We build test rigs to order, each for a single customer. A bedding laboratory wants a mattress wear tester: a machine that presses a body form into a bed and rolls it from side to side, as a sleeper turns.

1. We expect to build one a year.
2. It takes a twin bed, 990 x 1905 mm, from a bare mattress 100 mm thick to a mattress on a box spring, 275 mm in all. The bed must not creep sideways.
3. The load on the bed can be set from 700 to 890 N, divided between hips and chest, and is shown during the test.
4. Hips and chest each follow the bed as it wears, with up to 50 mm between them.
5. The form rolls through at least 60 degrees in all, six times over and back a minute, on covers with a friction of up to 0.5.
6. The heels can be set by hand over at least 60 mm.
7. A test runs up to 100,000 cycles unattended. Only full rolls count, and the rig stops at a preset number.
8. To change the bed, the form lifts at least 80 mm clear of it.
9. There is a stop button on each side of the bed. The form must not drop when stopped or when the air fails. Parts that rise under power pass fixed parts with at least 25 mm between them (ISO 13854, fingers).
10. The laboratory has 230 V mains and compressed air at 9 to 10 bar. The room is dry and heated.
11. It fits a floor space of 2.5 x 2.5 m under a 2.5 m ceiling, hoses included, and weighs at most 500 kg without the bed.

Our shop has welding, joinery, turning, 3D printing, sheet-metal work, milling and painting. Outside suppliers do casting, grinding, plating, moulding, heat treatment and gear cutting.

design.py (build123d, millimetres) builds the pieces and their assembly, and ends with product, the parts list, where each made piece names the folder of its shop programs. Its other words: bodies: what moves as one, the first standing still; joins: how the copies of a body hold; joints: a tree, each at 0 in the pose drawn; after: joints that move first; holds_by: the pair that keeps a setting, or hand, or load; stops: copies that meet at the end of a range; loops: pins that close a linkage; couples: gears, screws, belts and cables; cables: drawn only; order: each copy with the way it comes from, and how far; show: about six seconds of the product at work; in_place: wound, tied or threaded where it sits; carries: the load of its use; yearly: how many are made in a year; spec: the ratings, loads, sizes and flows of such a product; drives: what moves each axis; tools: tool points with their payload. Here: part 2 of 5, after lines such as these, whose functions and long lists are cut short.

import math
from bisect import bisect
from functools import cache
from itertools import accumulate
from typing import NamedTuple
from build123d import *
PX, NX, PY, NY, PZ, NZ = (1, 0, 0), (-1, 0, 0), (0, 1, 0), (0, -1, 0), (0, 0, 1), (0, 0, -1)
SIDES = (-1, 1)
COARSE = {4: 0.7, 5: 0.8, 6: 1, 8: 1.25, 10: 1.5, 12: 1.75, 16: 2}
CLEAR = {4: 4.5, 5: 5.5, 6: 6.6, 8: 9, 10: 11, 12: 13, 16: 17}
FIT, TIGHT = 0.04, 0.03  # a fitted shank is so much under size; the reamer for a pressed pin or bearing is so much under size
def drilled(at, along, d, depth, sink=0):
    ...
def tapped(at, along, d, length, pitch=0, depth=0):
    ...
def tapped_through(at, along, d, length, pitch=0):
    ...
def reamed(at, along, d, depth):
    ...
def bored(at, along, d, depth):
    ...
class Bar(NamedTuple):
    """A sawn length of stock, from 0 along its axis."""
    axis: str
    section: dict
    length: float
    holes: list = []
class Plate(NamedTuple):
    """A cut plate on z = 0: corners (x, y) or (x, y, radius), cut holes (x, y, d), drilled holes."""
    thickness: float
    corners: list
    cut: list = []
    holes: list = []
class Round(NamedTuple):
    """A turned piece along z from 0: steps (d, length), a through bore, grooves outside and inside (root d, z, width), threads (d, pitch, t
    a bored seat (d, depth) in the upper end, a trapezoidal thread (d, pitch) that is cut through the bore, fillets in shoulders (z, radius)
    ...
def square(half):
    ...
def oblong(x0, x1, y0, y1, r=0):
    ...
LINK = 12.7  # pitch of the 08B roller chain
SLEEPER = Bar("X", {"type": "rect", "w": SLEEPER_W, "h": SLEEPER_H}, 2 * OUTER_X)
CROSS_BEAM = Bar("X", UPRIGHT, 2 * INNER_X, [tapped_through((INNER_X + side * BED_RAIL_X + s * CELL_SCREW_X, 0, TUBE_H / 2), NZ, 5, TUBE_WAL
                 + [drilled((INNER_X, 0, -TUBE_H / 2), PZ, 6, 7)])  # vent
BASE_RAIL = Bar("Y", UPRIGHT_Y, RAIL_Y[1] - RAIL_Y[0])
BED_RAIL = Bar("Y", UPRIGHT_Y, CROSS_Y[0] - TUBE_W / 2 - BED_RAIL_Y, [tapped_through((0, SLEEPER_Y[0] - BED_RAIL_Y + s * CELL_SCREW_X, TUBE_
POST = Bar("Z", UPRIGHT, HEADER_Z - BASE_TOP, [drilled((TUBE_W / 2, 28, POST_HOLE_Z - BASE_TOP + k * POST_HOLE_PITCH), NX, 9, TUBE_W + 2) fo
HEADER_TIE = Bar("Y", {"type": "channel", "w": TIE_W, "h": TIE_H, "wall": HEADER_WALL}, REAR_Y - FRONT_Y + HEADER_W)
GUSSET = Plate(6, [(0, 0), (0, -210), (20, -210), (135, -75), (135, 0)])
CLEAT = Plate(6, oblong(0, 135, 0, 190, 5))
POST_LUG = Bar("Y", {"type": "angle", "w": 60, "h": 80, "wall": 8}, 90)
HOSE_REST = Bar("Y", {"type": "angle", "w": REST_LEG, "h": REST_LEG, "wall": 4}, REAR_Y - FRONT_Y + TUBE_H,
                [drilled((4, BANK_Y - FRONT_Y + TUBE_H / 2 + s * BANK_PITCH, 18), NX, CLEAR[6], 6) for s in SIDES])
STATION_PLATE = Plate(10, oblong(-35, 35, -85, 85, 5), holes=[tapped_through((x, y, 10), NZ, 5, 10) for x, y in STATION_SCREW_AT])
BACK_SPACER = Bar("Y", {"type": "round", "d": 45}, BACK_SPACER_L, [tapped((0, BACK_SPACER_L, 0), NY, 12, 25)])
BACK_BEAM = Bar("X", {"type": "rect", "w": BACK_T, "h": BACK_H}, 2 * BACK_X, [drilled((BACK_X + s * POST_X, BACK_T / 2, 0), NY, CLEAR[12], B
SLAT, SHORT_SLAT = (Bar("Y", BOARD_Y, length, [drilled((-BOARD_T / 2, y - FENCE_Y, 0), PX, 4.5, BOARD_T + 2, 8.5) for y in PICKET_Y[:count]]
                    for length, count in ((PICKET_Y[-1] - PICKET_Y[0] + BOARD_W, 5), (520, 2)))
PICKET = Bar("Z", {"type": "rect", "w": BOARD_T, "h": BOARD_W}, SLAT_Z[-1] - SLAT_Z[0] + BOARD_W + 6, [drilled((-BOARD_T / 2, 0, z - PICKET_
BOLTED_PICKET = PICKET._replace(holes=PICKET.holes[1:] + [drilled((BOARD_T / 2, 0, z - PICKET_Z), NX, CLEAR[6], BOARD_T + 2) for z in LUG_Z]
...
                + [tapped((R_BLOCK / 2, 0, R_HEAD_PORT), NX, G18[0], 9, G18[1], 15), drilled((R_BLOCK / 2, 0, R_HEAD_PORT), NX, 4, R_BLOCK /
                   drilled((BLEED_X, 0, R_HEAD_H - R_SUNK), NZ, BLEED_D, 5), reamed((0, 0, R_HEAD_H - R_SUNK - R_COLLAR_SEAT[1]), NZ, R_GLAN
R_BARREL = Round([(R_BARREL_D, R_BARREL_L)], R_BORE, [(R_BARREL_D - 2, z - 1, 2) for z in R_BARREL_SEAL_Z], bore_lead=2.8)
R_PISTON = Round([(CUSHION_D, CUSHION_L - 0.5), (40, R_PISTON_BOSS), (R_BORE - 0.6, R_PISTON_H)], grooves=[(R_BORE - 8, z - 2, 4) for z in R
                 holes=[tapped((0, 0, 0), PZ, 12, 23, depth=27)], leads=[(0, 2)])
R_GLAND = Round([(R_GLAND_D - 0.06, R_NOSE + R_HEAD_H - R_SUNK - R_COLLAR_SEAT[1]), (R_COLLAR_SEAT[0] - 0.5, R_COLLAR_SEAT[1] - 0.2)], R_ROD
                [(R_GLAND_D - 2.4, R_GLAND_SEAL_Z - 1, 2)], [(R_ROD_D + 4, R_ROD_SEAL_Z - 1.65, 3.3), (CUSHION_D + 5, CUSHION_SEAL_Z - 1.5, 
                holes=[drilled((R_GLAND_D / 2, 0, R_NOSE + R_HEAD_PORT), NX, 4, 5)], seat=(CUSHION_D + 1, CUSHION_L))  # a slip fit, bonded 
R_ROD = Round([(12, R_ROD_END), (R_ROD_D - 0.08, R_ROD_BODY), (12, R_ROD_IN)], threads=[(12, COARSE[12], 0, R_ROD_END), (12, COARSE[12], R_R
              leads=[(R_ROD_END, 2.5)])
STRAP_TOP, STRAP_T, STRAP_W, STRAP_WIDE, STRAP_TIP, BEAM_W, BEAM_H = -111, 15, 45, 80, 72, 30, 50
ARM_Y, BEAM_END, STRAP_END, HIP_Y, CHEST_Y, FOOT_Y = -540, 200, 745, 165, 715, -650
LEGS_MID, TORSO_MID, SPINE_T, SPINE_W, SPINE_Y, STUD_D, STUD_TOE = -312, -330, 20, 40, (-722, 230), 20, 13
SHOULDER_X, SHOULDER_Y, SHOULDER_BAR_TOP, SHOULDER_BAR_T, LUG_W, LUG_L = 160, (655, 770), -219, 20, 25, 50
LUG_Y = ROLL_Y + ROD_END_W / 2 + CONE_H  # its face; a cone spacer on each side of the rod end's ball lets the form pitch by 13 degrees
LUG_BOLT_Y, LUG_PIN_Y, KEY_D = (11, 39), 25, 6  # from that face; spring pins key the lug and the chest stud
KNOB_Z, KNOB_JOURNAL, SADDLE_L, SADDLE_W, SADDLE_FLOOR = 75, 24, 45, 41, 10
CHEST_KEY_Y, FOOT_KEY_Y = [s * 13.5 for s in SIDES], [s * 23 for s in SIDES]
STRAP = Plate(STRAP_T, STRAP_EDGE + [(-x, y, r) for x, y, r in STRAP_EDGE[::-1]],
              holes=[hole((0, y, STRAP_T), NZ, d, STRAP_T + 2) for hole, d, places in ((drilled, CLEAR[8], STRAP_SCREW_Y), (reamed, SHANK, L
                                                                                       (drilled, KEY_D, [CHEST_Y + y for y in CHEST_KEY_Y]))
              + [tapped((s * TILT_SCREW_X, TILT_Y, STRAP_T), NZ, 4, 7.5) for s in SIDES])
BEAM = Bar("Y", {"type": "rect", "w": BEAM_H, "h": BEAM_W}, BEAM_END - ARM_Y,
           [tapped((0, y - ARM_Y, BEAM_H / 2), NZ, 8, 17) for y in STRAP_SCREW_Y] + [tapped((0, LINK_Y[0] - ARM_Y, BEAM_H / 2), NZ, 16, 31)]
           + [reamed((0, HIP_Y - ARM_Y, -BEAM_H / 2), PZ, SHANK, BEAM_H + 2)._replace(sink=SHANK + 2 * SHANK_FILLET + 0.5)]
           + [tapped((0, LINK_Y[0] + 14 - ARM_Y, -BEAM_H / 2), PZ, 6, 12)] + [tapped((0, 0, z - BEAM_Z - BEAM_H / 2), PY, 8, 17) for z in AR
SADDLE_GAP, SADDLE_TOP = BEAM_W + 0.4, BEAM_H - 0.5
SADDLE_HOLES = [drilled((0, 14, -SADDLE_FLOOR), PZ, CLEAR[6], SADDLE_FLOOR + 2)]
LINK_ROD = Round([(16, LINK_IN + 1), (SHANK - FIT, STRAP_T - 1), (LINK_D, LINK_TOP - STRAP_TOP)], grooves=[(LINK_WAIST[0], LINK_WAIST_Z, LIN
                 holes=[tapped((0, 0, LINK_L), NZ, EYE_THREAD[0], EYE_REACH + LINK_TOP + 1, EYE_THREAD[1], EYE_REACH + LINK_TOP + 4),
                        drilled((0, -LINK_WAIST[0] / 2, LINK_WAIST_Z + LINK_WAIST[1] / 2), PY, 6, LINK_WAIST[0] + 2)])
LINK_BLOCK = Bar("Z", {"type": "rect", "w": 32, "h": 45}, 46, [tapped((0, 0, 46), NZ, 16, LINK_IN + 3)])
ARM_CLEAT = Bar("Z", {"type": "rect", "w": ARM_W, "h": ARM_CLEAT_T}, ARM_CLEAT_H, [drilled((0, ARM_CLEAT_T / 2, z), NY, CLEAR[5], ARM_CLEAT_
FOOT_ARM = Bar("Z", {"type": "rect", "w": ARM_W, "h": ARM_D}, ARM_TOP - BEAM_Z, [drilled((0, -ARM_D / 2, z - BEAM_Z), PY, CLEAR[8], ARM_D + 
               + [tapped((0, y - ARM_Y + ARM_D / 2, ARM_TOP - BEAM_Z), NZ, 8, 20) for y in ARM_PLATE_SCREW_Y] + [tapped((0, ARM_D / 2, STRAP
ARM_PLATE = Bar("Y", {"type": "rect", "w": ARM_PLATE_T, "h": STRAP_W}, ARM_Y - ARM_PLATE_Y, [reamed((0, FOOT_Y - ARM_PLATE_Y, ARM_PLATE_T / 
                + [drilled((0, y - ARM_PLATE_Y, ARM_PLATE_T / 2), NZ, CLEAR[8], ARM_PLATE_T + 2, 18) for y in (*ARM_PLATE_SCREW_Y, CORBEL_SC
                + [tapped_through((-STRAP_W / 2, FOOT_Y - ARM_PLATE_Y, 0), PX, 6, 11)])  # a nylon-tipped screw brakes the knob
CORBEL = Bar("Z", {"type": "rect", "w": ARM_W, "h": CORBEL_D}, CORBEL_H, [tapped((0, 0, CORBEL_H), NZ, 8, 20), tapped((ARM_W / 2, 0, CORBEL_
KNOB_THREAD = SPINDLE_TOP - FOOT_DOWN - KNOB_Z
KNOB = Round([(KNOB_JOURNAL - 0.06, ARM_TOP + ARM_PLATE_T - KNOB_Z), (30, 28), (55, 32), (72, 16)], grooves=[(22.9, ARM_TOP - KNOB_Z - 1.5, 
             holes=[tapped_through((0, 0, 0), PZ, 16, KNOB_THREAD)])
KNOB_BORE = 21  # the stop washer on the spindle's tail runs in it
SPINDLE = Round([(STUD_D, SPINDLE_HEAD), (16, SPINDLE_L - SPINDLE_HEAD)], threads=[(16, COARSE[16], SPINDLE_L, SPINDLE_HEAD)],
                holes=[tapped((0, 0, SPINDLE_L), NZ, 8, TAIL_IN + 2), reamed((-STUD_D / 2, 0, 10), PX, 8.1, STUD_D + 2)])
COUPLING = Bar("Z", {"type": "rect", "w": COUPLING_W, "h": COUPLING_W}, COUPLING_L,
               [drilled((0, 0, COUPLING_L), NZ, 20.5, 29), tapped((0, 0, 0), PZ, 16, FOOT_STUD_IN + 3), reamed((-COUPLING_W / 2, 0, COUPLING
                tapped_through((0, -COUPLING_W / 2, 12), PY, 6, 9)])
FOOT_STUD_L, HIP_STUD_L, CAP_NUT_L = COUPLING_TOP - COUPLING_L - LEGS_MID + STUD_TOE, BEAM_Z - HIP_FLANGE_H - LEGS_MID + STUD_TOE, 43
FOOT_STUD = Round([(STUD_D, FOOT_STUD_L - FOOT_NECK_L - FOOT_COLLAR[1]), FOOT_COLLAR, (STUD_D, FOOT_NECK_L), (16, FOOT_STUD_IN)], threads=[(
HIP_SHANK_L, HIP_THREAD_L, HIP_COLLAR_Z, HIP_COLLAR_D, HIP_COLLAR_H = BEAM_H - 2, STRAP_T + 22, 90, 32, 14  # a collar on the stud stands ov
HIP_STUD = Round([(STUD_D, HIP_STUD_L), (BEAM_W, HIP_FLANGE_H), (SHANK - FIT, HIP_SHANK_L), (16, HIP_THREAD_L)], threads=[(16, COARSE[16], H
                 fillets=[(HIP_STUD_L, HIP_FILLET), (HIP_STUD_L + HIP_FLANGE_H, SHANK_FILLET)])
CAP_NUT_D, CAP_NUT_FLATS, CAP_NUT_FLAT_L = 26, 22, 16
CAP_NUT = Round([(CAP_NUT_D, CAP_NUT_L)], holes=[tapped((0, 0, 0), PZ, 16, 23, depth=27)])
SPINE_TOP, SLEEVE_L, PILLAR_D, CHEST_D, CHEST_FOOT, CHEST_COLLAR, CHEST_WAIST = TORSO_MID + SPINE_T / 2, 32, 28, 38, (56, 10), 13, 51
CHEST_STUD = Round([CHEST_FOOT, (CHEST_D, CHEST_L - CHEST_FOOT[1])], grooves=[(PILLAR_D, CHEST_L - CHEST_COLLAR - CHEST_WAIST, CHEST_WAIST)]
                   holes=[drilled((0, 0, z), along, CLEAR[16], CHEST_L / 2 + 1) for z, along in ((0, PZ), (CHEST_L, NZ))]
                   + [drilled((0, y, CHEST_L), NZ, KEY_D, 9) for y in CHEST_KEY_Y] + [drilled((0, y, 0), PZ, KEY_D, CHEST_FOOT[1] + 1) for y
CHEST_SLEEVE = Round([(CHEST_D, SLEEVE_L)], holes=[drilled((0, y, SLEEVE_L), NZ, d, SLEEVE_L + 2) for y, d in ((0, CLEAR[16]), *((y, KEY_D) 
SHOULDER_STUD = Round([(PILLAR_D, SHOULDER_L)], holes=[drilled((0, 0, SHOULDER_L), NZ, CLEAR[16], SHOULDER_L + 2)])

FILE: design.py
SHOULDER_BAR = Plate(SHOULDER_BAR_T, [(ROLL_EYE[0] - 15, LUG_Y, 2), (ROLL_EYE[0] + 15, LUG_Y, 2), (ROLL_EYE[0] + 15, LUG_Y + LUG_L, 100), (SHOULDER_X + 16, SHOULDER_Y[1] + 18, 8),
                                      (SHOULDER_X - 16, SHOULDER_Y[1] + 18, 8), (SHOULDER_X - 23, SHOULDER_Y[0] - 10, 100)],
                     holes=[drilled((SHOULDER_X, y, SHOULDER_BAR_T), NZ, CLEAR[16], SHOULDER_BAR_T + 2) for y in SHOULDER_Y]
                     + [drilled((ROLL_EYE[0], LUG_Y + y, SHOULDER_BAR_T), NZ, d, SHOULDER_BAR_T + 2) for d, places in ((CLEAR[10], LUG_BOLT_Y), (KEY_D, [LUG_PIN_Y])) for y in places])
ROLL_LUG = Bar("Z", {"type": "rect", "w": LUG_W, "h": LUG_L}, ROLL_EYE[1] - SHOULDER_BAR_TOP + 12,
               [tapped((0, y - LUG_L / 2, 0), PZ, 10, 17.5, depth=20) for y in LUG_BOLT_Y]
               + [drilled((0, LUG_PIN_Y - LUG_L / 2, 0), PZ, KEY_D, 11), tapped((0, -LUG_L / 2, ROLL_EYE[1] - SHOULDER_BAR_TOP), PY, 12, 24.5)])
WINDOW_L, WINDOW_W = 28, STUD_D + 0.2
LEG_SPINE = Bar("Y", {"type": "rect", "w": SPINE_T, "h": SPINE_W}, SPINE_Y[1] - SPINE_Y[0], [reamed((-SPINE_W / 2, y - SPINE_Y[0], 0), PX, 10 - TIGHT, SPINE_W + 2) for y in (FOOT_Y, HIP_Y)])
WING_Y = (SHOULDER_Y[0] - 26, SHOULDER_Y[1] + 30)
TORSO_SPINE = Plate(SPINE_T, [(-30, 380, 12), (30, 380, 12), (30, WING_Y[0], 12), (178, WING_Y[0], 20), (178, WING_Y[1], 12), (-30, WING_Y[1], 12)],
                    holes=[tapped_through((x, y, SPINE_T), NZ, 16, SPINE_T) for x, y in ((0, CHEST_Y), *((SHOULDER_X, y) for y in SHOULDER_Y))]
                    + [drilled((0, CHEST_Y + y, SPINE_T), NZ, KEY_D, 11) for y in FOOT_KEY_Y])

# ---------------------------------------------------------------- the body form
# Rows: y, half width, height in front of the parting, depth behind it, fullness in front and behind, crease down the middle in front and behind (a ridge if negative), flare of the toes.
FOOT_ROWS = [(-782, 86, 201, 35, 12, 5, 0, 3, 0.17), (-780.5, 91, 206, 40, 12, 5, 0, 3, 0.17), (-777, 94.5, 209.5, 43.5, 12, 5, 0, 3, 0.17), (-769, 96, 211, 45, 12, 5, 0, 3, 0.17),
             (-752, 95, 209, 44, 11, 4.6, 0, 3, 0.16), (-740, 92, 195, 42, 9, 4.2, 0, 3, 0.13), (-727, 88, 150, 38, 6, 3.8, 0, 4, 0.07), (-713, 83, 104, 33, 4.2, 3.4, 1, 4, 0.02),
             (-698, 76, 75, 29, 3.4, 3.2, 3, 4, 0), (-680, 71, 60, 26, 3, 3, 4, 4, 0)]
LEG_ROWS = [FOOT_ROWS[-1], (-645, 67, 52, 26, 3, 3, 7, 6, 0), (-600, 71, 47, 34, 2.8, 2.8, 10, 9, 0), (-520, 92, 47, 57, 2.7, 2.7, 16, 15, 0), (-430, 112, 60, 72, 2.7, 2.7, 22, 20, 0),
            (-340, 110, 60, 66, 2.7, 2.7, 24, 20, 0), (-250, 104, 56, 54, 2.7, 2.7, 24, 19, 0), (-150, 124, 57, 57, 2.6, 2.6, 28, 21, 0), (-40, 148, 68, 70, 2.6, 2.6, 32, 24, 0),
            (60, 164, 86, 90, 2.7, 2.6, 15, 22, 0), (150, 172, 86, 114, 2.6, 2.5, 0, 18, 0), (230, 166, 80, 110, 2.5, 2.5, 0, 10, 0), (280, 150, 70, 94, 2.4, 2.4, 0, 2, 0), (300, 130, 56, 74, 2.4, 2.4, 0, 0, 0)]
TORSO_ROWS = [(310, 124, 68, 52, 2.4, 2.4, 0, 0, 0), (330, 135, 79, 61, 2.4, 2.4, 0, 0, 0), (400, 142, 91, 62, 2.5, 2.5, 0, 0, 0), (500, 162, 108, 66, 2.6, 2.6, 3, 3, 0), (600, 184, 111, 73, 2.6, 2.7, 4, 4, 0),
              (700, 198, 100, 82, 2.4, 2.8, -8, 4, 0), (790, 208, 72, 90, 2.5, 2.9, -34, 2, 0), (860, 214, 48, 94, 2.8, 3, -58, 0, 0), (905, 212, 34, 88, 2.8, 3, -70, 0, 0),
              (928, 196, 22, 68, 2.8, 3, -62, 0, 0)]
CREASE = 0.24  # width of the crease, as a share of the half width
GLUE = 0.1  # room round the spines
STUD_WELL, WELL_DEEP, MORTISE_L, MORTISE_DEEP = 33, 15, 62, 44
THIGH_LUG_AT, THIGH_LUG_TURN = (128, -110), -13
THIGH_LUG = Plate(15, oblong(-24, 24, -38, 38, 10))
# Lightening pockets in both halves: corners, depth
HIP_ROOMS = [(oblong(*sorted((s * 38, s * 118)), 50, 240, 20), 38) for s in SIDES]
CHEST_ROOMS = [(oblong(*sorted((s * 40, s * 112)), 400, 610, 20), 34) for s in SIDES] + [(oblong(-140, -42, 660, 790, 20), 32)]

# ---------------------------------------------------------------- air and wiring on the deck
MANIFOLD_AT, FAR_VALVE_AT, TRAVEL_VALVE_AT, ROLL_VALVE_AT, STRIP_AT = (-125, -28), (-39, 150), (-113, 270), (15, 385), (110, 170)
RELAY_AT, RISER_AT, CLIP_AT, CLIP_TAB = [(135, 450), (195, 450)], (12, 290), (215, 215), 11
MAST_AT, MAST_D, MAST_H, DECK_BOLT_L = (165, 615), 22, 720, DECK_T + 22  # the air hose is tied to the mast's top
MAST = Round([(16, DECK_BOLT_L), (MAST_D, MAST_H)], threads=[(16, COARSE[16], 0, DECK_BOLT_L)], holes=[drilled((-MAST_D / 2, 0, DECK_BOLT_L + MAST_H - 12), PX, 6, MAST_D + 2)])
UNIT_SCREW_AT = [(x + s * half, y) for (x, y), half in [((MANIFOLD_AT[0] - 10, MANIFOLD_AT[1]), 25), (FAR_VALVE_AT, 40), (TRAVEL_VALVE_AT, 30), (ROLL_VALVE_AT, 30), (STRIP_AT, 45), *((p, 15) for p in RELAY_AT)] for s in SIDES]
HOSE_HOLE_AT, HOSE_HOLE = [(-150, 110), (-170, 420), (-200, 420)], 20  # with grommets
TONGUE_X, TONGUE_Y = (COLUMN_X[1] - 55, GUIDE_X + 37), GUIDE_Y + 35  # at the deck's rear edge, for the rear column's bush and the guide bushing
TONGUE = [(TONGUE_X[1], DECK_Y[1], 4), (TONGUE_X[1], TONGUE_Y, 4), (TONGUE_X[0], TONGUE_Y, 4), (TONGUE_X[0], DECK_Y[1], 4)]
DECK = Plate(DECK_T, [(-DECK_X, DECK_Y[0], 4), (DECK_X, DECK_Y[0], 4), (DECK_X, DECK_Y[1], 4), *TONGUE, (-DECK_X, DECK_Y[1], 4)],
             [(x, y, LIFT_D + 2) for x, y in LIFT_AT] + [(GUIDE_X, GUIDE_Y, GUIDE_D + 3)] + [(x, y, HOSE_HOLE) for x, y in HOSE_HOLE_AT] + [(0, y, TAIL_HOLE) for y in PRESS_Y],
             [drilled((x, y0 + y, DECK_T), NZ, CLEAR[10], DECK_T + 2) for y0 in PRESS_Y for x, y in square(TIE_HALF)] + [drilled((x, y, DECK_T), NZ, CLEAR[5], DECK_T + 2) for x, y in UNIT_SCREW_AT]
             + [tapped_through((GUIDE_X + x, GUIDE_Y + y, DECK_T), NZ, 6, DECK_T) for x, y in square(GUIDE_HALF)] + [drilled((*at, DECK_T), NZ, 16.5, DECK_T + 2) for at in (RISER_AT, MAST_AT)]
             + [tapped_through((SCALE_AT[0] + s * SCALE_SCREW[0], SCALE_AT[1] + SCALE_SCREW[1], DECK_T), NZ, 4, DECK_T) for s in SIDES]
             + [tapped_through((CLIP_AT[0] - CLIP_TAB, CLIP_AT[1], DECK_T), NZ, 4, DECK_T)] + [tapped_through((x, y0 + y, DECK_T), NZ, 8, DECK_T) for y0 in PRESS_Y for x, y in FLANGE_SCREW_AT]
             + [tapped_through((s * x, y0 + y, DECK_T), NZ, 6, DECK_T) for y0, s in zip(PRESS_Y, (1, -1)) for x, y in CATCHER_SCREW_AT]
             + [bored((*at, DECK_T), NZ, COLUMN_BUSH_D, DECK_T + 0.5) for at in COLUMN_AT])
PIPE_Z, PIPE_IN, PIPE_BORE, ELBOW_L, FITTING_D, REGULATOR_L, REGULATOR_FOOT, UNION_L, OILER_L = 1824, 12, 15, 25, 30, 32, 44, 23, 22
CLOSE_NIPPLE, SHORT_NIPPLE, LONG_NIPPLE, LOWER_PIPE, UPPER_PIPE = 30, 40, 60, 95, 120
RISER_L = PIPE_Z - REGULATOR_FOOT - DECK_TOP
RISER = Round([(16, DECK_BOLT_L + RISER_L), (10, 12)], threads=[(16, COARSE[16], 0, DECK_BOLT_L + 22), (10, COARSE[10], DECK_BOLT_L + RISER_L + 12, DECK_BOLT_L + RISER_L)])
UPPER_TEE_X = RISER_AT[0] + REGULATOR_L + ELBOW_L + CLOSE_NIPPLE - 2 * PIPE_IN
PIPE_X = UPPER_TEE_X + 2 * ELBOW_L + UPPER_PIPE - 2 * PIPE_IN
INLET_X = RISER_AT[0] - REGULATOR_L - ELBOW_L - LONG_NIPPLE + 2 * PIPE_IN
LOW_Y, LOW_Z = RISER_AT[1] - SHORT_NIPPLE - 2 * (ELBOW_L - PIPE_IN), PIPE_Z - LONG_NIPPLE - 2 * (ELBOW_L - PIPE_IN)
UNION_X = PIPE_X - ELBOW_L - UNION_L - SHORT_NIPPLE + 2 * PIPE_IN
LOWER_TEE_X = UNION_X - UNION_L - ELBOW_L - LOWER_PIPE + 2 * PIPE_IN
OILER_X = LOWER_TEE_X - ELBOW_L - OILER_L - CLOSE_NIPPLE + 2 * PIPE_IN
# Polyamide tubes, by their outside diameter, go into compression fittings; rubber hoses (bore, outside) go over barbs, under clips.
PILOT_TUBE, BANK_TUBE, TUBE, ROLL_HOSE, SUPPLY_HOSE, FITTING_L, BARB_L, HOSE_CLIP_W = 6, 8, 10, (6, 12), (10, 16), 22, 16, 9


# ================================================================ features
ALONG = {"X": Plane.YZ, "Y": Plane.ZX, "Z": Plane.XY}
CUT = Mode.SUBTRACT


def sketch(corners):
    """A face on z = 0 through corners (x, y) or (x, y, radius)."""
    face = Face(Wire.make_polygon([c[:2] for c in corners]))
    face = face if face.normal_at().Z > 0 else -face
    for x, y, r in (c for c in corners if len(c) > 2 and c[2]):
        face = face.fillet_2d(r, [face.vertices().sort_by_distance((x, y, 0))[0]])
    return face


def disc(d):
    return Face(Wire.make_circle(d / 2))


def stock(bar):
    """The section of a sawn bar, at its start."""
    s = bar.section
    w, h, t, r = (s.get(key, 0) for key in ("w", "h", "wall", "r"))
    if s["type"] == "round":
        face = disc(s["d"])
    elif s["type"] == "angle":
        face = sketch([(0, 0), (w, 0), (w, t), (t, t), (t, h), (0, h)])
    elif s["type"] == "channel":
        face = sketch([(-w / 2, 0), (w / 2, 0), (w / 2, h), (w / 2 - t, h), (w / 2 - t, t), (t - w / 2, t), (t - w / 2, h), (-w / 2, h)])
    else:
        face = sketch(oblong(-w / 2, w / 2, -h / 2, h / 2, r))
        if s["type"] == "box":
            face = Face(face.outer_wire(), [sketch(oblong(t - w / 2, w / 2 - t, t - h / 2, h / 2 - t, r - t)).outer_wire()])
    return ALONG[bar.axis] * face


def spin(points, at=(0, 0, 0), along=PZ, mode=Mode.ADD):
    """Revolves the outline (radius, height) about a line."""
    add(Plane(at, z_dir=along) * Solid.revolve(Face(Wire.make_polygon([(r, 0, z) for r, z in points])), 360, Axis.Z), mode=mode)


def block(x0, x1, y0, y1, z0, z1, r=0, mode=Mode.ADD):
    extrude(Pos(0, 0, z0) * sketch(oblong(x0, x1, y0, y1, r)), z1 - z0, dir=PZ, mode=mode)


def peg(d, at, along, length, mode=Mode.ADD):
    extrude(Plane(at, z_dir=along) * disc(d), length, dir=along, mode=mode)


def hexagon(flats, at, along, length, mode=Mode.ADD):
    r = flats / math.sqrt(3)
    extrude(Plane(at, z_dir=along) * sketch([(r * math.cos(k * math.pi / 3), r * math.sin(k * math.pi / 3)) for k in range(6)]), length, dir=along, mode=mode)


def ring(outer, inner, z0, z1, mode=Mode.ADD):
    spin([(inner / 2, z0), (outer / 2, z0), (outer / 2, z1), (inner / 2, z1)], mode=mode)


def drill(holes):
    """Each hole with its mouth, its thread at the major diameter, and the drill's point."""
    for h in holes:
        r, core = h.d / 2, (h.core if h.thread else h.d) / 2
        mouth = [(h.sink / 2, 0), (r, h.sink / 2 - r)] if h.sink else [(r, 0)]
        thread = [(r, h.thread), (core, h.thread)] if h.thread else []
        spin([(0, 0), *mouth, *thread, (core, h.depth), (0, h.depth + core * math.tan(math.radians(31)) * (not h.flat))], h.at, h.along, CUT)


def sawn(bar):
    with BuildPart() as part:
        extrude(stock(bar), bar.length, dir=ALONG[bar.axis].z_dir)
        drill(bar.holes)
    return part.part


def plate(p):
    with BuildPart() as part:
        extrude(sketch(p.corners), p.thickness, dir=PZ)
        for x, y, d in p.cut:
            peg(d, (x, y, 0), PZ, p.thickness, CUT)
        drill(p.holes)
    return part.part


def turned(t):
    with BuildPart() as part:
        r, top, (wide, long) = t.bore / 2, t.length, t.mouth
        mouth, floor = (t.seat[0] / 2, [(t.seat[0] / 2, top - t.seat[1]), (r, top - t.seat[1])]) if t.seat else (r, [])
        spin(t.outline + ([(mouth + wide, top), (mouth, top - long), *floor, (r, long), (r + wide, 0)] if r else [(0, top), (0, 0)]))
        for z, radius in t.fillets:
            fillet(part.edges().filter_by(GeomType.CIRCLE).filter_by_position(Axis.Z, z - 0.01, z + 0.01).sort_by(SortBy.RADIUS)[0], radius)
        for root, z, width in t.grooves + t.reliefs:
            ring(t.d_at(z + width / 2), root, z, z + width, CUT)
        for root, z, width in t.inner_grooves:
            ring(root, t.bore, z, z + width, CUT)
        drill(t.holes)
    return part.part


def arch(half, high, full, crease, flare):
    """Half a section of the form, as (x, height) at even steps from one edge of the parting over the crown to the other."""
    fine = []
    for k in range(601):
        c, s = math.cos(k * math.pi / 600), math.sin(k * math.pi / 600) if 0 < k < 600 else 0
        x, rise = half * math.copysign(abs(c) ** (2 / full), c), s ** (2 / full)
        fine.append((x * (1 + flare * rise * (2 * rise - 1)), rise * (high - crease * math.exp(-(x / (CREASE * half)) ** 2))))
    run, count = [0, *accumulate(math.dist(a, b) for a, b in zip(fine, fine[1:]))], 32
    spots = [(bisect(run, s := run[-1] * k / count) - 1, s) for k in range(1, count)]
    return [fine[0], *(tuple(a + (b - a) * (s - run[i]) / (run[i + 1] - run[i]) for a, b in zip(fine[i], fine[i + 1])) for i, s in spots), fine[-1]], run[-1] / count


def section(row, sides):
    """The form's outline at one row: its front (1), its back (-1) or both."""
    y, half, front, back, full_front, full_back, crease_front, crease_back, flare = row
    edges = []
    for side in sides:
        points, step = arch(half, front, full_front, crease_front, flare) if side > 0 else arch(half, back, full_back, crease_back, 0)
        edges.append(Edge.make_spline([Vector(x, y, side * z) for x, z in points], [Vector(0, 0, side * step), Vector(0, 0, -side * step)], parameters=list(range(len(points))), scale=False))
    return Wire(edges + [Edge.make_line((-half, y, 0), (half, y, 0))] * (len(sides) == 1))


def even(rows, count):
    """Rows at even steps, on curves that pass through the given ones and never overshoot them."""
    steps = [math.hypot(b[0] - a[0], max(abs(v - u) for u, v in zip(a[1:4], b[1:4]))) ** 0.75 for a, b in zip(rows, rows[1:])]
    rates = [[(v - u) / h for u, v in zip(a, b)] for a, b, h in zip(rows, rows[1:], steps)]
    slopes = [rates[0], *([2 * p * q / (p + q) if p * q > 0 else 0 for p, q in zip(a, b)] for a, b in zip(rates, rates[1:])), rates[-1]]
    out = []
    for i in range(count):
        s, k = i * sum(steps) / (count - 1), 0
        while k < len(steps) - 1 and s > steps[k]:
            s, k = s - steps[k], k + 1
        t, h = s / steps[k], steps[k]
        out.append([(1 + 2 * t) * (1 - t) ** 2 * a + t * (1 - t) ** 2 * h * p + t * t * (3 - 2 * t) * b + t * t * (t - 1) * h * q for a, b, p, q in zip(rows[k], rows[k + 1], slopes[k], slopes[k + 1])])
    return out


@cache
def skin(part, *sides):
    """The carved outside of the feet, legs or torso, with the parting at z = 0."""
    rows, count = {"feet": (FOOT_ROWS, 24), "legs": (LEG_ROWS, 36), "torso": (TORSO_ROWS, 26)}[part]
    return Solid.make_loft([section(row, sides) for row in even(rows, count)])


def slot(length, width):
    """A face with round ends, along y."""
    a, r = (length - width) / 2, width / 2
    return Face(Wire([Edge.make_line((r, -a), (r, a)), Edge.make_three_point_arc((r, a), (0, a + r), (-r, a)), Edge.make_line((-r, a), (-r, -a)), Edge.make_three_point_arc((-r, -a), (0, -a - r), (r, -a))]))


WOOD_PLAY = 2  # the torso's spine is glued along its stem only; its wing and the shoulder studs leave the wood this room to move


def grown(face):
    return Face(face.outer_wire().offset_2d(GLUE))


def form_pockets(part, side):
    """What is routed into the parting face of a half: (outline, depth)."""
    bed = SPINE_T / 2 + GLUE
    if part == "torso":
        d, deep = (CHEST_FOOT[0] + 1, CHEST_FOOT[1] + 1) if side > 0 else (STUD_WELL, WELL_DEEP)  # for the chest stud's foot, or its bolt's tip
        seat = [(x + WOOD_PLAY * (x > SHOULDER_X), y, r) for x, y, r in TORSO_SPINE.corners]
        return [(grown(sketch(seat)), bed), (Pos(0, CHEST_Y) * disc(d), SPINE_T / 2 + deep)] + [(sketch(corners), depth) for corners, depth in CHEST_ROOMS]
    lug = [(Pos(*THIGH_LUG_AT) * Rot(0, 0, THIGH_LUG_TURN) * grown(sketch(THIGH_LUG.corners)), THIGH_LUG.thickness + GLUE)]
    wells = [(Pos(0, y) * disc(STUD_WELL), WELL_DEEP) for y in (FOOT_Y, HIP_Y)]
    return [(sketch(oblong(-SPINE_W / 2 - GLUE, SPINE_W / 2 + GLUE, SPINE_Y[0], SPINE_Y[1] + 12, 10)), bed)] + [(sketch(corners), depth) for corners, depth in HIP_ROOMS] + (lug if side > 0 else wells)


# Where the studs pass through the front halves: x, y, d.
FORM_BORES = {"legs": [(0, y, STUD_WELL) for y in (FOOT_Y, HIP_Y)], "torso": [(0, CHEST_Y, CHEST_D + 0.5)] + [(SHOULDER_X, y, PILLAR_D + 2 * WOOD_PLAY) for y in SHOULDER_Y]}


def form_half(name, side):
    with BuildPart() as part:
        add(skin(name, side))
        for outline, depth in form_pockets(name, side):
            extrude(Pos(0, 0, -side) * outline, depth + 1, dir=(0, 0, side), mode=CUT)
        for x, y, d in FORM_BORES[name] * (side > 0):
            peg(d, (x, y, -1), PZ, 130, CUT)
    return part.part


# ================================================================ made pieces
def make_sleeper(): return sawn(SLEEPER)
def make_cross_beam(): return sawn(CROSS_BEAM)
def make_base_rail(): return sawn(BASE_RAIL)
def make_bed_rail(): return sawn(BED_RAIL)
def make_post(): return sawn(POST)
def make_front_header(): return sawn(FRONT_HEADER)
def make_rear_header(): return sawn(REAR_HEADER)
def make_header_tie(): return sawn(HEADER_TIE)
def make_gusset(): return plate(GUSSET)
def make_cleat(): return plate(CLEAT)
def make_post_lug(): return sawn(POST_LUG)
def make_hose_rest(): return sawn(HOSE_REST)
def make_station_plate(): return plate(STATION_PLATE)
def make_back_spacer(): return sawn(BACK_SPACER)
def make_back_beam(): return sawn(BACK_BEAM)
def make_slat(): return sawn(SLAT)
def make_short_slat(): return sawn(SHORT_SLAT)
def make_picket(): return sawn(PICKET)
def make_bolted_picket(): return sawn(BOLTED_PICKET)
def make_screw_lug(): return plate(SCREW_LUG)
def make_lift_nut(): return turned(LIFT_NUT)
def make_wheel_nut(): return turned(WHEEL_NUT)
def make_keeper(): return sawn(KEEPER)
def make_wheel_keeper(): return sawn(WHEEL_KEEPER)
def make_chain_guard(): return sawn(GUARD)
def make_chain_slipper(): return sawn(SLIPPER)
def make_chain_tensioner(): return turned(TENSIONER)
def make_column_lug(): return sawn(COLUMN_LUG)
def make_guide_column(): return turned(COLUMN)

def make_box_stand(): return sawn(BOX_STAND)
def make_chassis(): return plate(CHASSIS)
def make_name_plate(): return plate(LABEL)
def make_deck(): return plate(DECK)
def make_riser(): return turned(RISER)
def make_hose_mast(): return turned(MAST)
def make_press_barrel(): return turned(BARREL)
def make_press_piston(): return turned(PISTON)
def make_press_rod(): return turned(PRESS_ROD)
def make_press_gland(): return turned(GLAND)
def make_press_flange(): return plate(FLANGE)
def make_guard_foot(): return plate(GUARD_FOOT)
def make_gauge_bar(): return turned(GAUGE_BAR)
def make_back_plate(): return plate(BACK_PLATE)
def make_pivot_spacer(): return turned(PIVOT_SPACER)
def make_guide_block(): return sawn(GUIDE_BLOCK)
def make_doubler(): return plate(DOUBLER)
def make_guide_rod(): return turned(GUIDE_ROD)
def make_switch_rail(): return sawn(SWITCH_RAIL)
def make_rail_strap(): return plate(RAIL_STRAP)
def make_bracket_spacer(): return sawn(BRACKET_SPACER)
def make_bracket_top(): return plate(TOP_PLATE)
def make_front_cheek(): return plate(FRONT_CHEEK)
def make_rear_cheek(): return plate(REAR_CHEEK)
def make_roll_barrel(): return turned(R_BARREL)
def make_roll_piston(): return turned(R_PISTON)
def make_roll_rod(): return turned(R_ROD)
def make_roll_gland(): return turned(R_GLAND)
def make_cylinder_pin(): return turned(CYLINDER_PIN)
def make_strap(): return plate(STRAP)
def make_beam(): return sawn(BEAM)
def make_link(): return turned(LINK_ROD)
def make_link_block(): return sawn(LINK_BLOCK)
def make_foot_arm(): return sawn(FOOT_ARM)
def make_arm_cleat(): return sawn(ARM_CLEAT)
def make_arm_plate(): return sawn(ARM_PLATE)
def make_corbel(): return sawn(CORBEL)
def make_spindle(): return turned(SPINDLE)
def make_coupling(): return sawn(COUPLING)
def make_foot_stud(): return turned(FOOT_STUD)
def make_hip_stud(): return turned(HIP_STUD)
def make_chest_stud(): return turned(CHEST_STUD)
def make_chest_sleeve(): return turned(CHEST_SLEEVE)
def make_shoulder_stud(): return turned(SHOULDER_STUD)
def make_shoulder_bar(): return plate(SHOULDER_BAR)
def make_roll_lug(): return sawn(ROLL_LUG)
def make_torso_spine(): return plate(TORSO_SPINE)
def make_thigh_lug(): return plate(THIGH_LUG)
def make_legs_front(): return form_half("legs", 1)
def make_legs_back(): return form_half("legs", -1)
def make_torso_front(): return form_half("torso", 1)
def make_torso_back(): return form_half("torso", -1)


def make_feet():
    with BuildPart() as part:
        add(skin("feet", 1, -1))
        extrude(Plane((0, FOOT_ROWS[-1][0], 0), x_dir=PZ, z_dir=PY) * slot(MORTISE_L, SPINE_T + 2 * GLUE), MORTISE_DEEP, dir=NY, mode=CUT)
    return part.part


def make_leg_spine():
    with BuildPart() as part:
        extrude(stock(LEG_SPINE), LEG_SPINE.length, dir=PY)
        for y in (FOOT_Y, HIP_Y):
            extrude(Pos(0, y - SPINE_Y[0]) * slot(WINDOW_L, WINDOW_W), SPINE_T, both=True, mode=CUT)
        drill(LEG_SPINE.holes)
    return part.part


def barrel_seat(d, floor, depth, way=PZ):
    """The recess that takes a barrel's end, with a lead-in for its O-ring."""
    r = (d + SEAT_PLAY) / 2
    spin([(0, 0), (r, 0), (r, depth - SEAT_LEAD_L), (r + SEAT_LEAD, depth), (0, depth)], (0, 0, floor), way, CUT)


def press_end(holes):
    with BuildPart() as part:
        block(-BLOCK / 2, BLOCK / 2, -BLOCK / 2, BLOCK / 2, 0, BLOCK_H, BLOCK_R)
        barrel_seat(BARREL_D, FLOOR, SUNK)
        spin([(0, 0), (GLAND_SEAT / 2 + SEAT_LEAD, 0), (GLAND_SEAT / 2, SEAT_LEAD_L), (GLAND_SEAT / 2, FLOOR), (0, FLOOR)], mode=CUT)
        drill(holes)
    return part.part


def make_press_head(): return press_end(HEAD_HOLES)
def make_press_cap(): return press_end(CAP_HOLES)  # turned over in the cylinder


def make_roll_bracket():
    with BuildPart() as part:
        add(plate(BRACKET))
        for web in WEBS:
            extrude(Pos(0, 0, BRACKET_T) * sketch(web), WEB_SUNK, dir=NZ, mode=CUT)
    return part.part


def make_roll_cap():
    with BuildPart() as part:
        block(-R_BLOCK / 2, R_BLOCK / 2, -R_BLOCK / 2, R_BLOCK / 2, -TANG_R - R_CAP_H, -TANG_R, R_BLOCK_R)
        block(-TANG_R, TANG_R, -TANG_T / 2, TANG_T / 2, -TANG_R, TANG_R, 1)
        barrel_seat(R_BARREL_D, R_FLOOR, R_SUNK, NZ)
        drill(R_CAP_HOLES)
    return part.part


def make_roll_head():
    with BuildPart() as part:
        block(-R_BLOCK / 2, R_BLOCK / 2, -R_BLOCK / 2, R_BLOCK / 2, 0, R_HEAD_H, R_BLOCK_R)
        barrel_seat(R_BARREL_D, R_HEAD_H - R_SUNK, R_SUNK)
        peg(R_COLLAR_SEAT[0], (0, 0, R_HEAD_H - R_SUNK), NZ, R_COLLAR_SEAT[1], CUT)
        drill(R_HEAD_HOLES)
    return part.part


ROD_BLOCK_OUTLINE = [(-ROD_BLOCK_W / 2, ROD_BLOCK_H, 2), (-ROD_BLOCK_W / 2, WAIST_Z), (-ROD_BLOCK_R, -ROD_BLOCK_R, 20), (ROD_BLOCK_R, -ROD_BLOCK_R, 20), (ROD_BLOCK_W / 2, WAIST_Z), (ROD_BLOCK_W / 2, ROD_BLOCK_H, 2)]


def make_rod_block():
    with BuildPart() as part:
        extrude(Pos(0, BLOCK_FRONT) * (Plane.XZ * sketch(ROD_BLOCK_OUTLINE)), BLOCK_BACK - BLOCK_FRONT, dir=PY)
        block(-ROD_BLOCK_W, ROD_BLOCK_W, BLOCK_FRONT, LAP_Y, -2 * ROD_BLOCK_R, LAP_Z, mode=CUT)
        drill(ROD_BLOCK_HOLES)
    return part.part


def make_saddle():
    with BuildPart() as part:
        block(-SADDLE_W / 2, SADDLE_W / 2, -SADDLE_L / 2, SADDLE_L / 2, -SADDLE_FLOOR, SADDLE_TOP)
        block(-SADDLE_GAP / 2, SADDLE_GAP / 2, -SADDLE_L, SADDLE_L, 0, BEAM_H, mode=CUT)
        drill(SADDLE_HOLES)
    return part.part


def make_cap_nut():
    with BuildPart() as part:
        add(turned(CAP_NUT))
        for s in SIDES:
            block(-CAP_NUT_D, CAP_NUT_D, *sorted((s * CAP_NUT_FLATS / 2, s * CAP_NUT_D)), CAP_NUT_L - CAP_NUT_FLAT_L, CAP_NUT_L, mode=CUT)
    return part.part


def make_rod_guard():
    with BuildPart() as part:
        add(turned(ROD_GUARD))
        block(-ROD_GUARD_D, ROD_GUARD_D, -ROD_GUARD_D, -ROD_D / 2 - 1.3, -1, TAIL_SWITCH_H + 0.5, mode=CUT)
    return part.part


def make_knob():
    with BuildPart() as part:
        add(turned(KNOB))
        peg(KNOB_BORE, (0, 0, KNOB_THREAD), PZ, KNOB.length, CUT)
    return part.part


def flange(length, height, t, r):
    """A wall bent up from the edge x = 0 of a sheet on z = 0, as a section to extrude along y."""
    c = math.sqrt(0.5)
    return Pos(0, -length / 2) * Face(Wire([
        Edge.make_three_point_arc((0, 0, 0), ((r + t) * c, 0, (r + t) * (1 - c)), (r + t, 0, r + t)), Edge.make_line((r + t, 0, r + t), (r + t, 0, height)), Edge.make_line((r + t, 0, height), (r, 0, height)),
        Edge.make_line((r, 0, height), (r, 0, r + t)), Edge.make_three_point_arc((r, 0, r + t), (r * c, 0, r + t - r * c), (0, 0, t)), Edge.make_line((0, 0, t), (0, 0, 0))]))


BOX_FLAT = (BOX_W / 2 - BOX_T - BOX_R, BOX_H / 2 - BOX_T - BOX_R)
BOX_RELIEF = 1  # the walls stop this far short of the corners
# Holes in the walls, BOX_MID from the back: the wall's outward way, place along it, d.
BOX_WALL_HOLES = [(*gland, CORD_HOLE) for gland in GLANDS] + [(NY, x, CLEAR[6]) for x in BOX_SCREW_X]


def make_timer_box():
    """An open tray: its back lies on z = 0."""
    a, b = BOX_FLAT
    with BuildPart() as part:
        block(-a, a, BOX_RELIEF - b, b - BOX_RELIEF, 0, BOX_T)
        block(BOX_RELIEF - a, a - BOX_RELIEF, -b, b, 0, BOX_T)
        for turn, out, half in ((0, a, b), (90, b, a), (180, a, b), (270, b, a)):
            wall = Rot(0, 0, turn) * Pos(out, 0) * flange(2 * (half - BOX_RELIEF), BOX_D, BOX_T, BOX_R)
            extrude(wall, 2 * (half - BOX_RELIEF), dir=Vector(PY).rotate(Axis.Z, turn))
        for x, y in [*BOX_SCREW_AT, EARTH_AT]:
            peg(CLEAR[4], (x, y, 0), PZ, BOX_T, CUT)
        for way, place, d in BOX_WALL_HOLES:
            peg(d, (0, place, BOX_MID) if way[0] else (place, 0, BOX_MID), way, BOX_H, CUT)
    return part.part


SCALE_TICKS = [(z, 16 if k % 5 == 0 else 9) for k, z in enumerate(range(20, SCALE_H, SCALE_TICK))]  # height above the deck, length


def make_height_scale():
    """An upright strip at x = 0 to 2 whose foot lies toward -x; the ticks are on its outer face."""
    with BuildPart() as part:
        block(-SCALE_FOOT, -SCALE_T, -SCALE_W / 2, SCALE_W / 2, 0, SCALE_T)
        extrude(Pos(-SCALE_T, 0) * flange(SCALE_W, SCALE_H, SCALE_T, SCALE_T), SCALE_W, dir=PY)
        for s in SIDES:
            peg(CLEAR[4], (-SCALE_SCREW[1], s * SCALE_SCREW[0], 0), PZ, SCALE_T, CUT)
        for z, length in SCALE_TICKS:
            block(SCALE_T - 0.3, SCALE_T, SCALE_W / 2 - TICK_MARGIN - length, SCALE_W / 2 - TICK_MARGIN, z - 0.08, z + 0.08, mode=CUT)
    return part.part


def make_vernier():
    with BuildPart() as part:
        add(plate(VERNIER))
        for y in VERNIER_TICKS:
            block(1, VERNIER_W / 2 - 1, y - 0.08, y + 0.08, SCALE_T - 0.3, SCALE_T, mode=CUT)
    return part.part


# ================================================================ bought pieces
SOCKET = {4: (7, 3), 5: (8.5, 4), 6: (10, 5), 8: (13, 6), 10: (16, 8), 12: (18, 10), 16: (24, 14)}  # head, key
FLATS = {4: 7, 6: 10, 8: 13, 10: 16, 12: 18, 16: 24}
NUT_H = {4: 3.2, 6: 5.2, 8: 6.8, 10: 8.4, 12: 10.8, 16: 14.8}


@cache
def make_cap_screw(d, length):
    with BuildPart() as part:
        spin([(0, -length), (d / 2, -length), (d / 2, 0), (SOCKET[d][0] / 2, 0), (SOCKET[d][0] / 2, 0.9 * d), (SOCKET[d][0] / 2 - 0.1 * d, d), (0, d)])
        hexagon(SOCKET[d][1], (0, 0, d), NZ, 0.55 * d, CUT)
    return part.part


@cache
def make_sunk_screw(d, length):
    with BuildPart() as part:
        spin([(0, -length), (d / 2, -length), (d / 2, -0.62 * d), (1.12 * d, 0), (0, 0)])
        hexagon(SOCKET[d][1] - 1, (0, 0, 0), NZ, 0.44 * d, CUT)
    return part.part


@cache
def make_button_screw(d, length):
    with BuildPart() as part:
        spin([(0, -length), (d / 2, -length), (d / 2, 0), (0.95 * d, 0), (0.95 * d, 0.55 * d), (0, 0.55 * d)])
        fillet(part.faces().sort_by(Axis.Z)[-1].edges(), 0.5 * d)
        hexagon(SOCKET[d][1] - 1, (0, 0, 0.55 * d), NZ, 0.35 * d, CUT)
    return part.part


def make_bolt(d, length):
    with BuildPart() as part:
        peg(d, (0, 0, 0), NZ, length)
        hexagon(FLATS[d], (0, 0, 0), PZ, {6: 4, 8: 5.3, 10: 6.4, 12: 7.5, 16: 10}[d])
    return part.part


@cache
def make_wood_screw(d, length):
    with BuildPart() as part:
        spin([(0, -length), (d / 2, 1.2 * d - length), (d / 2, -d / 2), (d, 0), (0, 0)])
    return part.part


@cache
def make_set_screw(d, length):
    with BuildPart() as part:
        spin([(0, -length), (0.4 * d, -length), (d / 2, 0.1 * d - length), (d / 2, 0), (0, 0)])
        hexagon(d / 2, (0, 0, 0), NZ, 0.6 * d, CUT)
    return part.part


@cache
def make_nut(d, height=0, flats=0):
    with BuildPart() as part:
        hexagon(flats or FLATS[d], (0, 0, 0), PZ, height or NUT_H[d])
        peg(d, (0, 0, 0), PZ, height or NUT_H[d], CUT)
    return part.part


@cache
def make_lock_nut(d):
    height = {6: 7, 8: 9.2, 10: 11.4, 12: 14.4, 16: 19.6}[d]
    with BuildPart() as part:
        hexagon(FLATS[d], (0, 0, 0), PZ, NUT_H[d])
        spin([(0, NUT_H[d]), (0.47 * FLATS[d], NUT_H[d]), (0.4 * FLATS[d], height), (0, height)])
        peg(d, (0, 0, 0), PZ, height, CUT)
    return part.part


def make_washer(outer, inner, height):
    with BuildPart() as part:
        ring(outer, inner, 0, height)
    return part.part


@cache
def make_rod(d, length, way=NZ):
    with BuildPart() as part:
        spin([(0, 0), (0.44 * d, 0), (d / 2, 0.06 * d), (d / 2, length - 0.06 * d), (0.44 * d, length), (0, length)], along=way)
    return part.part


def make_o_ring(bore, cord):
    with BuildPart() as part:
        Torus((bore + cord) / 2, cord / 2)
    return part.part


def make_u_cup(heel, lip, height):
    """A lip seal that sits on the diameter heel and runs on the diameter lip; its open side is +z."""
    a, b, h = heel / 2, lip / 2, height / 2
    with BuildPart() as part:
        spin([(a, -h), (b, -h), (b + 0.12 * (b - a), h), (a + 0.75 * (b - a), h), ((a + b) / 2, -0.2 * h), (a + 0.25 * (b - a), h), (a, h)])
    return part.part


def make_shoulder_screw(d, length, thread, tail):
    """ISO 7379: the shoulder stands on z = 0, and is 0.04 under size."""
    with BuildPart() as part:
        spin([(0, -tail), (thread / 2, -tail), (thread / 2, 0), (d / 2 - 0.02, 0), (d / 2 - 0.02, length), (0.75 * d, length), (0.75 * d, length + 0.7 * d - 1), (0.75 * d - 1, length + 0.7 * d), (0, length + 0.7 * d)])
        hexagon(d / 2, (0, 0, length + 0.7 * d), NZ, 0.35 * d, CUT)
    return part.part


SET_Z, WHEEL_SET_Z, WHEEL_HUB_D = 13, 10, 60

@cache
def make_sprocket():
    with BuildPart() as part:
        with BuildSketch():
            Circle(CHAIN_R + 2.5)
            with PolarLocations(CHAIN_R, TEETH):
                Circle(ROLLER_D / 2 + 0.05, mode=CUT)
        extrude(amount=TOOTH_W)
        peg(HUB_D, (0, 0, 0), PZ, HUB_H)
        peg(NUT_D, (0, 0, 0), PZ, HUB_H, CUT)
        peg(6, (0, 0, SET_Z), PX, HUB_D, CUT)
    return part.part


def chain_pins():
    """The chain's pins, anticlockwise round the four sprockets from the left of the first."""
    pins = []
    for k, (x, y) in enumerate(LIFT_AT):
        start, span = math.pi * (1 + k / 2), math.dist(LIFT_AT[k], LIFT_AT[(k + 1) % 4])
        for n in range(round(TEETH / 4 + span / LINK)):
            a, run = start + min(n, TEETH / 4) * LINK / CHAIN_R, max(n - TEETH / 4, 0) * LINK
            pins.append((x + CHAIN_R * math.cos(a) - run * math.sin(a), y + CHAIN_R * math.sin(a) + run * math.cos(a)))
    return pins


def make_chain():
    """Two rows of waisted plates on 180 rollers; z = 0 is the middle of the teeth."""
    pins, half = [Vector(p) for p in chain_pins()], TOOTH_W / 2 + 0.3
    edges = [[], []]
    for a, b, c in zip(pins[-1:] + pins[:-1], pins, pins[1:] + pins[:1]):
        for edge, s in zip(edges, SIDES):
            edge += [b + Vector(PZ).cross(c - a).normalized() * CHAIN_HALF * s, (b + c) / 2 + Vector(PZ).cross(c - b).normalized() * 4.4 * s]
    plates = Face(Wire.make_polygon(edges[0]), [Wire.make_polygon(edges[1])])
    with BuildPart() as part:
        add([Solid.extrude(Pos(0, 0, s * half) * plates, (0, 0, 3 * s)) for s in SIDES] + [Solid.make_cylinder(ROLLER_D / 2, 2 * half, Plane(p - Vector(0, 0, half))) for p in pins], clean=False)
    return part.part


def make_handwheel():
    rim = (WHEEL_D - WHEEL_RIM) / 2
    with BuildPart() as part:
        peg(WHEEL_HUB_D, (0, 0, 0), PZ, WHEEL_HUB_H)
        for k in range(3):
            extrude(Rot(0, 0, 60 + 120 * k) * Pos(0, 0, WHEEL_RIM_Z - 7) * sketch([(20, -12), (rim, -8), (rim, 8), (20, 12)]), 12, dir=PZ)
        with Locations((0, 0, WHEEL_RIM_Z)):
            Torus(rim, WHEEL_RIM / 2)
        peg(NUT_D, (0, 0, 0), PZ, WHEEL_HUB_H, CUT)
        peg(6, (0, 0, WHEEL_SET_Z), PX, WHEEL_HUB_D, CUT)
    return part.part


def make_hip_collar():
    with BuildPart() as part:
        ring(HIP_COLLAR_D, STUD_D, 0, HIP_COLLAR_H)
        peg(6, (0, 0, HIP_COLLAR_H / 2), NX, HIP_COLLAR_D, CUT)
    return part.part


def make_guide_bushing():
    with BuildPart() as part:
        block(-29, 29, -29, 29, 0, 10, 6)
        peg(45, (0, 0, 0), PZ, 64)
        peg(GUIDE_D + 0.04, (0, 0, 0), PZ, 64, CUT)
        for x, y in square(GUIDE_HALF):
            peg(CLEAR[6], (x, y, 0), PZ, 10, CUT)
    return part.part


def make_column_bush():
    """Its flange lies on z = 0."""
    with BuildPart() as part:
        peg(COLUMN_BUSH_RIM, (0, 0, 0), PZ, COLUMN_BUSH_RIM_T)
        peg(COLUMN_BUSH_D + 0.06, (0, 0, COLUMN_BUSH_RIM_T), NZ, COLUMN_BUSH_L)
        peg(COLUMN_D + 0.02, (0, 0, COLUMN_BUSH_RIM_T), NZ, COLUMN_BUSH_L, CUT)  # its bore once it is pressed in
    return part.part


def make_rod_end():
    """The housing: its eye lies along y, its shank along +z."""
    with BuildPart() as part:
        peg(32, (0, -6, 0), PY, 12)
        spin([(0, 8), (5.5, 8), (9.5, 24), (9.5, ROD_END_L - 7), (0, ROD_END_L - 7)])
        hexagon(19, (0, 0, ROD_END_L - 7), PZ, 7)
        peg(12, (0, 0, ROD_END_L), NZ, 23, CUT)
        Sphere(11.04, mode=CUT)
    return part.part


def make_eye():
    """The housing: its eye lies along y, its threaded shank along -z."""
    with BuildPart() as part:
        peg(EYE_D, (0, -EYE_W / 2, 0), PY, EYE_W)
        spin([(0, 18), (EYE_W / 2 - 1, 18), (EYE_THREAD[0] / 2, 27), (EYE_THREAD[0] / 2, EYE_REACH), (0, EYE_REACH)], along=NZ)
        Sphere(EYE_BALL / 2 + FIT, mode=CUT)
    return part.part


def make_tang_bearing():
    with BuildPart() as part:
        peg(TANG_RING_D, (0, -TANG_RING_W / 2, 0), PY, TANG_RING_W)
        Sphere(TANG_BALL / 2 + FIT, mode=CUT)
    return part.part


@cache
def make_ball(d, width, bore):
    """The inner ring of a spherical bearing, along y."""
    with BuildPart() as part:
        Sphere(d / 2)
        block(-d, d, -width / 2, width / 2, -d, d, mode=Mode.INTERSECT)
        peg(bore, (0, -width / 2, 0), PY, width, CUT)
    return part.part


@cache
def make_cone_spacer():
    """Its small end, on z = 0, bears on the ball."""
    with BuildPart() as part:
        spin([(6.05, 0), (7.5, 0), (7.5, 0.5), (10, CONE_H - 0.5), (10, CONE_H), (6.05, CONE_H)])
    return part.part


def make_rating_plate(barrel, width, height):
    """It lies round a barrel of that diameter, on its +x side."""
    with BuildPart() as part:
        ring(barrel + 1, barrel, 0, height)
        block(0, barrel, -width / 2, width / 2, 0, height, mode=Mode.INTERSECT)
    return part.part


THROTTLE_L, SMALL_THROTTLE_L = 85, 76


@cache
def make_throttle(thread, d, length, tube=0):
    """A throttle along +z from the port's face; it ends in a compression nut for a tube, or else in a barb for the roll's hose."""
    with BuildPart() as part:
        peg(thread[0], (0, 0, 0), NZ, 8)
        hexagon(max(0.7 * d, 13), (0, 0, 0), PZ, 0.2 * length)
        peg(d, (0, 0, 0.2 * length), PZ, 0.45 * length)
        hexagon(max(0.65 * d, 14), (0, 0, 0.65 * length), PZ, 0.35 * length - BARB_L)
        peg(tube + 4 if tube else ROLL_HOSE[0] + 0.5, (0, 0, length), NZ, BARB_L)
        peg(7, (0, 0, 0.45 * length), PX, d / 2 + 8)
        peg(4.5, (0, 0, -8), PZ, length + 8, CUT)
        if tube:
            peg(tube, (0, 0, length), NZ, 12, CUT)
    return part.part


def feet_holes(half, x=0, d=5):
    for s in SIDES:
        peg(d, (x + s * half, 0, 0), PZ, 10, CUT)


def fitting(at, along, tube=TUBE):
    """A compression fitting: the tube goes 12 into it."""
    hexagon(tube + 4, at, along, 8)
    peg(tube + 3, at, along, FITTING_L)
    hexagon(tube + 6, Vector(at) + Vector(along) * 11, along, FITTING_L - 11)
    peg(tube - 2, at, along, FITTING_L, CUT)
    peg(tube, Vector(at) + Vector(along) * FITTING_L, -Vector(along), 12, CUT)


def barb(at, along, hose):
    """A tail for a hose of that bore."""
    hexagon(hose[1] + 2, at, along, FITTING_L - BARB_L)
    peg(hose[0] + 0.5, at, along, FITTING_L)
    peg(hose[0] - 1.5, at, along, FITTING_L, CUT)


@cache
def make_hose_clip(hose):
    """A band round the hose, along +z from the barb's shoulder, with its screw."""
    r, z = hose[1] / 2, (BARB_L - HOSE_CLIP_W) / 2
    with BuildPart() as part:
        peg(2 * r + 2, (0, 0, z), PZ, HOSE_CLIP_W)
        block(r, r + 7, -3, 3, z, z + HOSE_CLIP_W)
        peg(5, (r + 4, -8, BARB_L / 2), PY, 16)
        peg(2 * r - 0.6, (0, 0, z), PZ, HOSE_CLIP_W, CUT)
    return part.part


MANIFOLD_W, MANIFOLD_D, MANIFOLD_H, TAIL_Z, LOW_TAIL_Z = 100, 44, 58, 38, 16
GALLERY = {"vent": -36, "near": -12, "line": 12, "far": 36}  # x of each gallery's fittings
PILOT_Z, NEAR_SCREW_AT, NEAR_SCREW_Z = 27, [(-42, 15), (42, -13)], 53


def make_manifold():
    """Four galleries. In front, the vent gallery has its filter, and each of the others a fitting for its tube to the regulator block. Behind, high and low: the vent gallery has the two caps,
    the near valve the near head and its lift air, the line gallery its feed and the travel valve; the far gallery goes on to the far valve."""
    with BuildPart() as part:
        block(-MANIFOLD_W / 2, MANIFOLD_W / 2, -MANIFOLD_D / 2, MANIFOLD_D / 2, 0, MANIFOLD_H, 2)
        peg(16, (GALLERY["vent"], -MANIFOLD_D / 2, LOW_TAIL_Z), NY, 8)
        for name, x in GALLERY.items():
            if name != "vent":
                fitting((x, -MANIFOLD_D / 2, TAIL_Z), NY, BANK_TUBE)
            for z in [LOW_TAIL_Z] if name == "far" else [LOW_TAIL_Z, TAIL_Z]:
                fitting((x, MANIFOLD_D / 2, z), PY)
        for x, y in NEAR_SCREW_AT:
            peg(4, (x, y, MANIFOLD_H), NZ, 10, CUT)
        feet_holes(25, -10)
    return part.part


@cache
def make_rod_catcher():
    """Drawn open. Without air its spring sets wedges that let the rod rise but not sink; the screw in its side opens them by hand."""
    with BuildPart() as part:
        block(-CATCHER_W / 2, CATCHER_W / 2, -CATCHER_W / 2, CATCHER_W / 2, 0, CATCHER_H, 6)
        fitting((0, CATCHER_W / 2, PILOT_Z), PY, PILOT_TUBE)
        hexagon(13, (CATCHER_W / 2, 0, PILOT_Z), PX, 8)
        peg(ROD_D + 1, (0, 0, 0), PZ, CATCHER_H, CUT)
        for x, y in CATCHER_SCREW_AT:
            peg(CLEAR[6], (x, y, 0), PZ, CATCHER_H, CUT)
        for x, y in TAIL_SWITCH_SCREW_AT:
            peg(4, (x, y, CATCHER_H), NZ, 8, CUT)
    return part.part


@cache
def make_tail_switch():
    """It stands on the catcher, with its sensing face 1.5 from the rod."""
    with BuildPart() as part:
        block(-14, 14, -CATCHER_W / 2, -ROD_D / 2 - 1.5, 0, TAIL_SWITCH_H, 1)
        for x, y in TAIL_SWITCH_SCREW_AT:
            peg(CLEAR[4], (x, y, 0), PZ, TAIL_SWITCH_H, CUT)
    return part.part


@cache
def make_roll_switch():
    """It is clamped on a tie rod and lies against the barrel."""
    with BuildPart() as part:
        block(10, R_TIE_HALF + 6, R_TIE_HALF - 6, R_TIE_HALF + 11, -10, 10, 2)
        peg(R_BARREL_D + 0.2, (0, 0, -10), PZ, 20, CUT)
        peg(6, (R_TIE_HALF, R_TIE_HALF, -10), PZ, 20, CUT)
    return part.part


def make_near_valve():
    with BuildPart() as part:
        block(-50, 52, -20, 22, 0, 58, 5)
        block(-38, 18, -23, 22, 6, 54, 2)
        peg(42, (-46, 0, 42), PX, 94)
        for x, z in ((-33, 11), (13, 11), (-33, 49), (13, 49)):
            peg(6, (x, -23, z), NY, 2)
        block(20, 44, 22, 34, 20, 44, 2)  # plug
        for y in (0, 11):
            peg(10, (52, y, 10), PX, 14)  # needles for rising and sinking
        for x, y in NEAR_SCREW_AT:
            peg(CLEAR[4], (x, y, 0), PZ, NEAR_SCREW_Z, CUT)
            peg(8, (x, y, NEAR_SCREW_Z), PZ, 12, CUT)
    return part.part


FAR_IN_X, FAR_OUT_X = MANIFOLD_AT[0] + GALLERY["far"] - FAR_VALVE_AT[0], -10


def make_far_valve():
    with BuildPart() as part:
        block(-65, 65, -30, 30, 0, 28, 4)
        block(-55, 60, -26, 26, 28, 88, 10)
        block(-35, 58, -28, 28, 88, 134, 8)
        fitting((FAR_IN_X, -30, LOW_TAIL_Z), NY)
        fitting((FAR_OUT_X, 30, LOW_TAIL_Z), PY)
        fitting((FAR_IN_X, 30, LOW_TAIL_Z), PY)  # lift air
        for x in (25, 40):
            peg(10, (x, 30, LOW_TAIL_Z), PY, 14)  # needles for rising and sinking
        block(58, 70, -12, 12, 98, 122, 2)  # plug
        feet_holes(40)
    return part.part


def make_travel_valve():
    """In front, low, it takes line air between its two outlets for lift air; the small fittings go to the rod catchers."""
    with BuildPart() as part:
        block(-42, 42, -25, 25, 0, 50, 3)
        block(-34, 34, -16, 16, 50, 80, 3)
        peg(26, (-62, 0, 65), PX, 124)  # coils
        peg(28, (42, 0, 25), PX, 16)  # the lift regulator's knob
        for name in ("near", "line", "far"):
            fitting((GALLERY[name] - GALLERY["line"], -25, LOW_TAIL_Z), NY)
        fitting((0, -25, TAIL_Z), NY, PILOT_TUBE)
        fitting((0, 25, LOW_TAIL_Z), PY, PILOT_TUBE)
        peg(12, (-26, 25, LOW_TAIL_Z), PY, 20)  # silencer
        feet_holes(30)
    return part.part
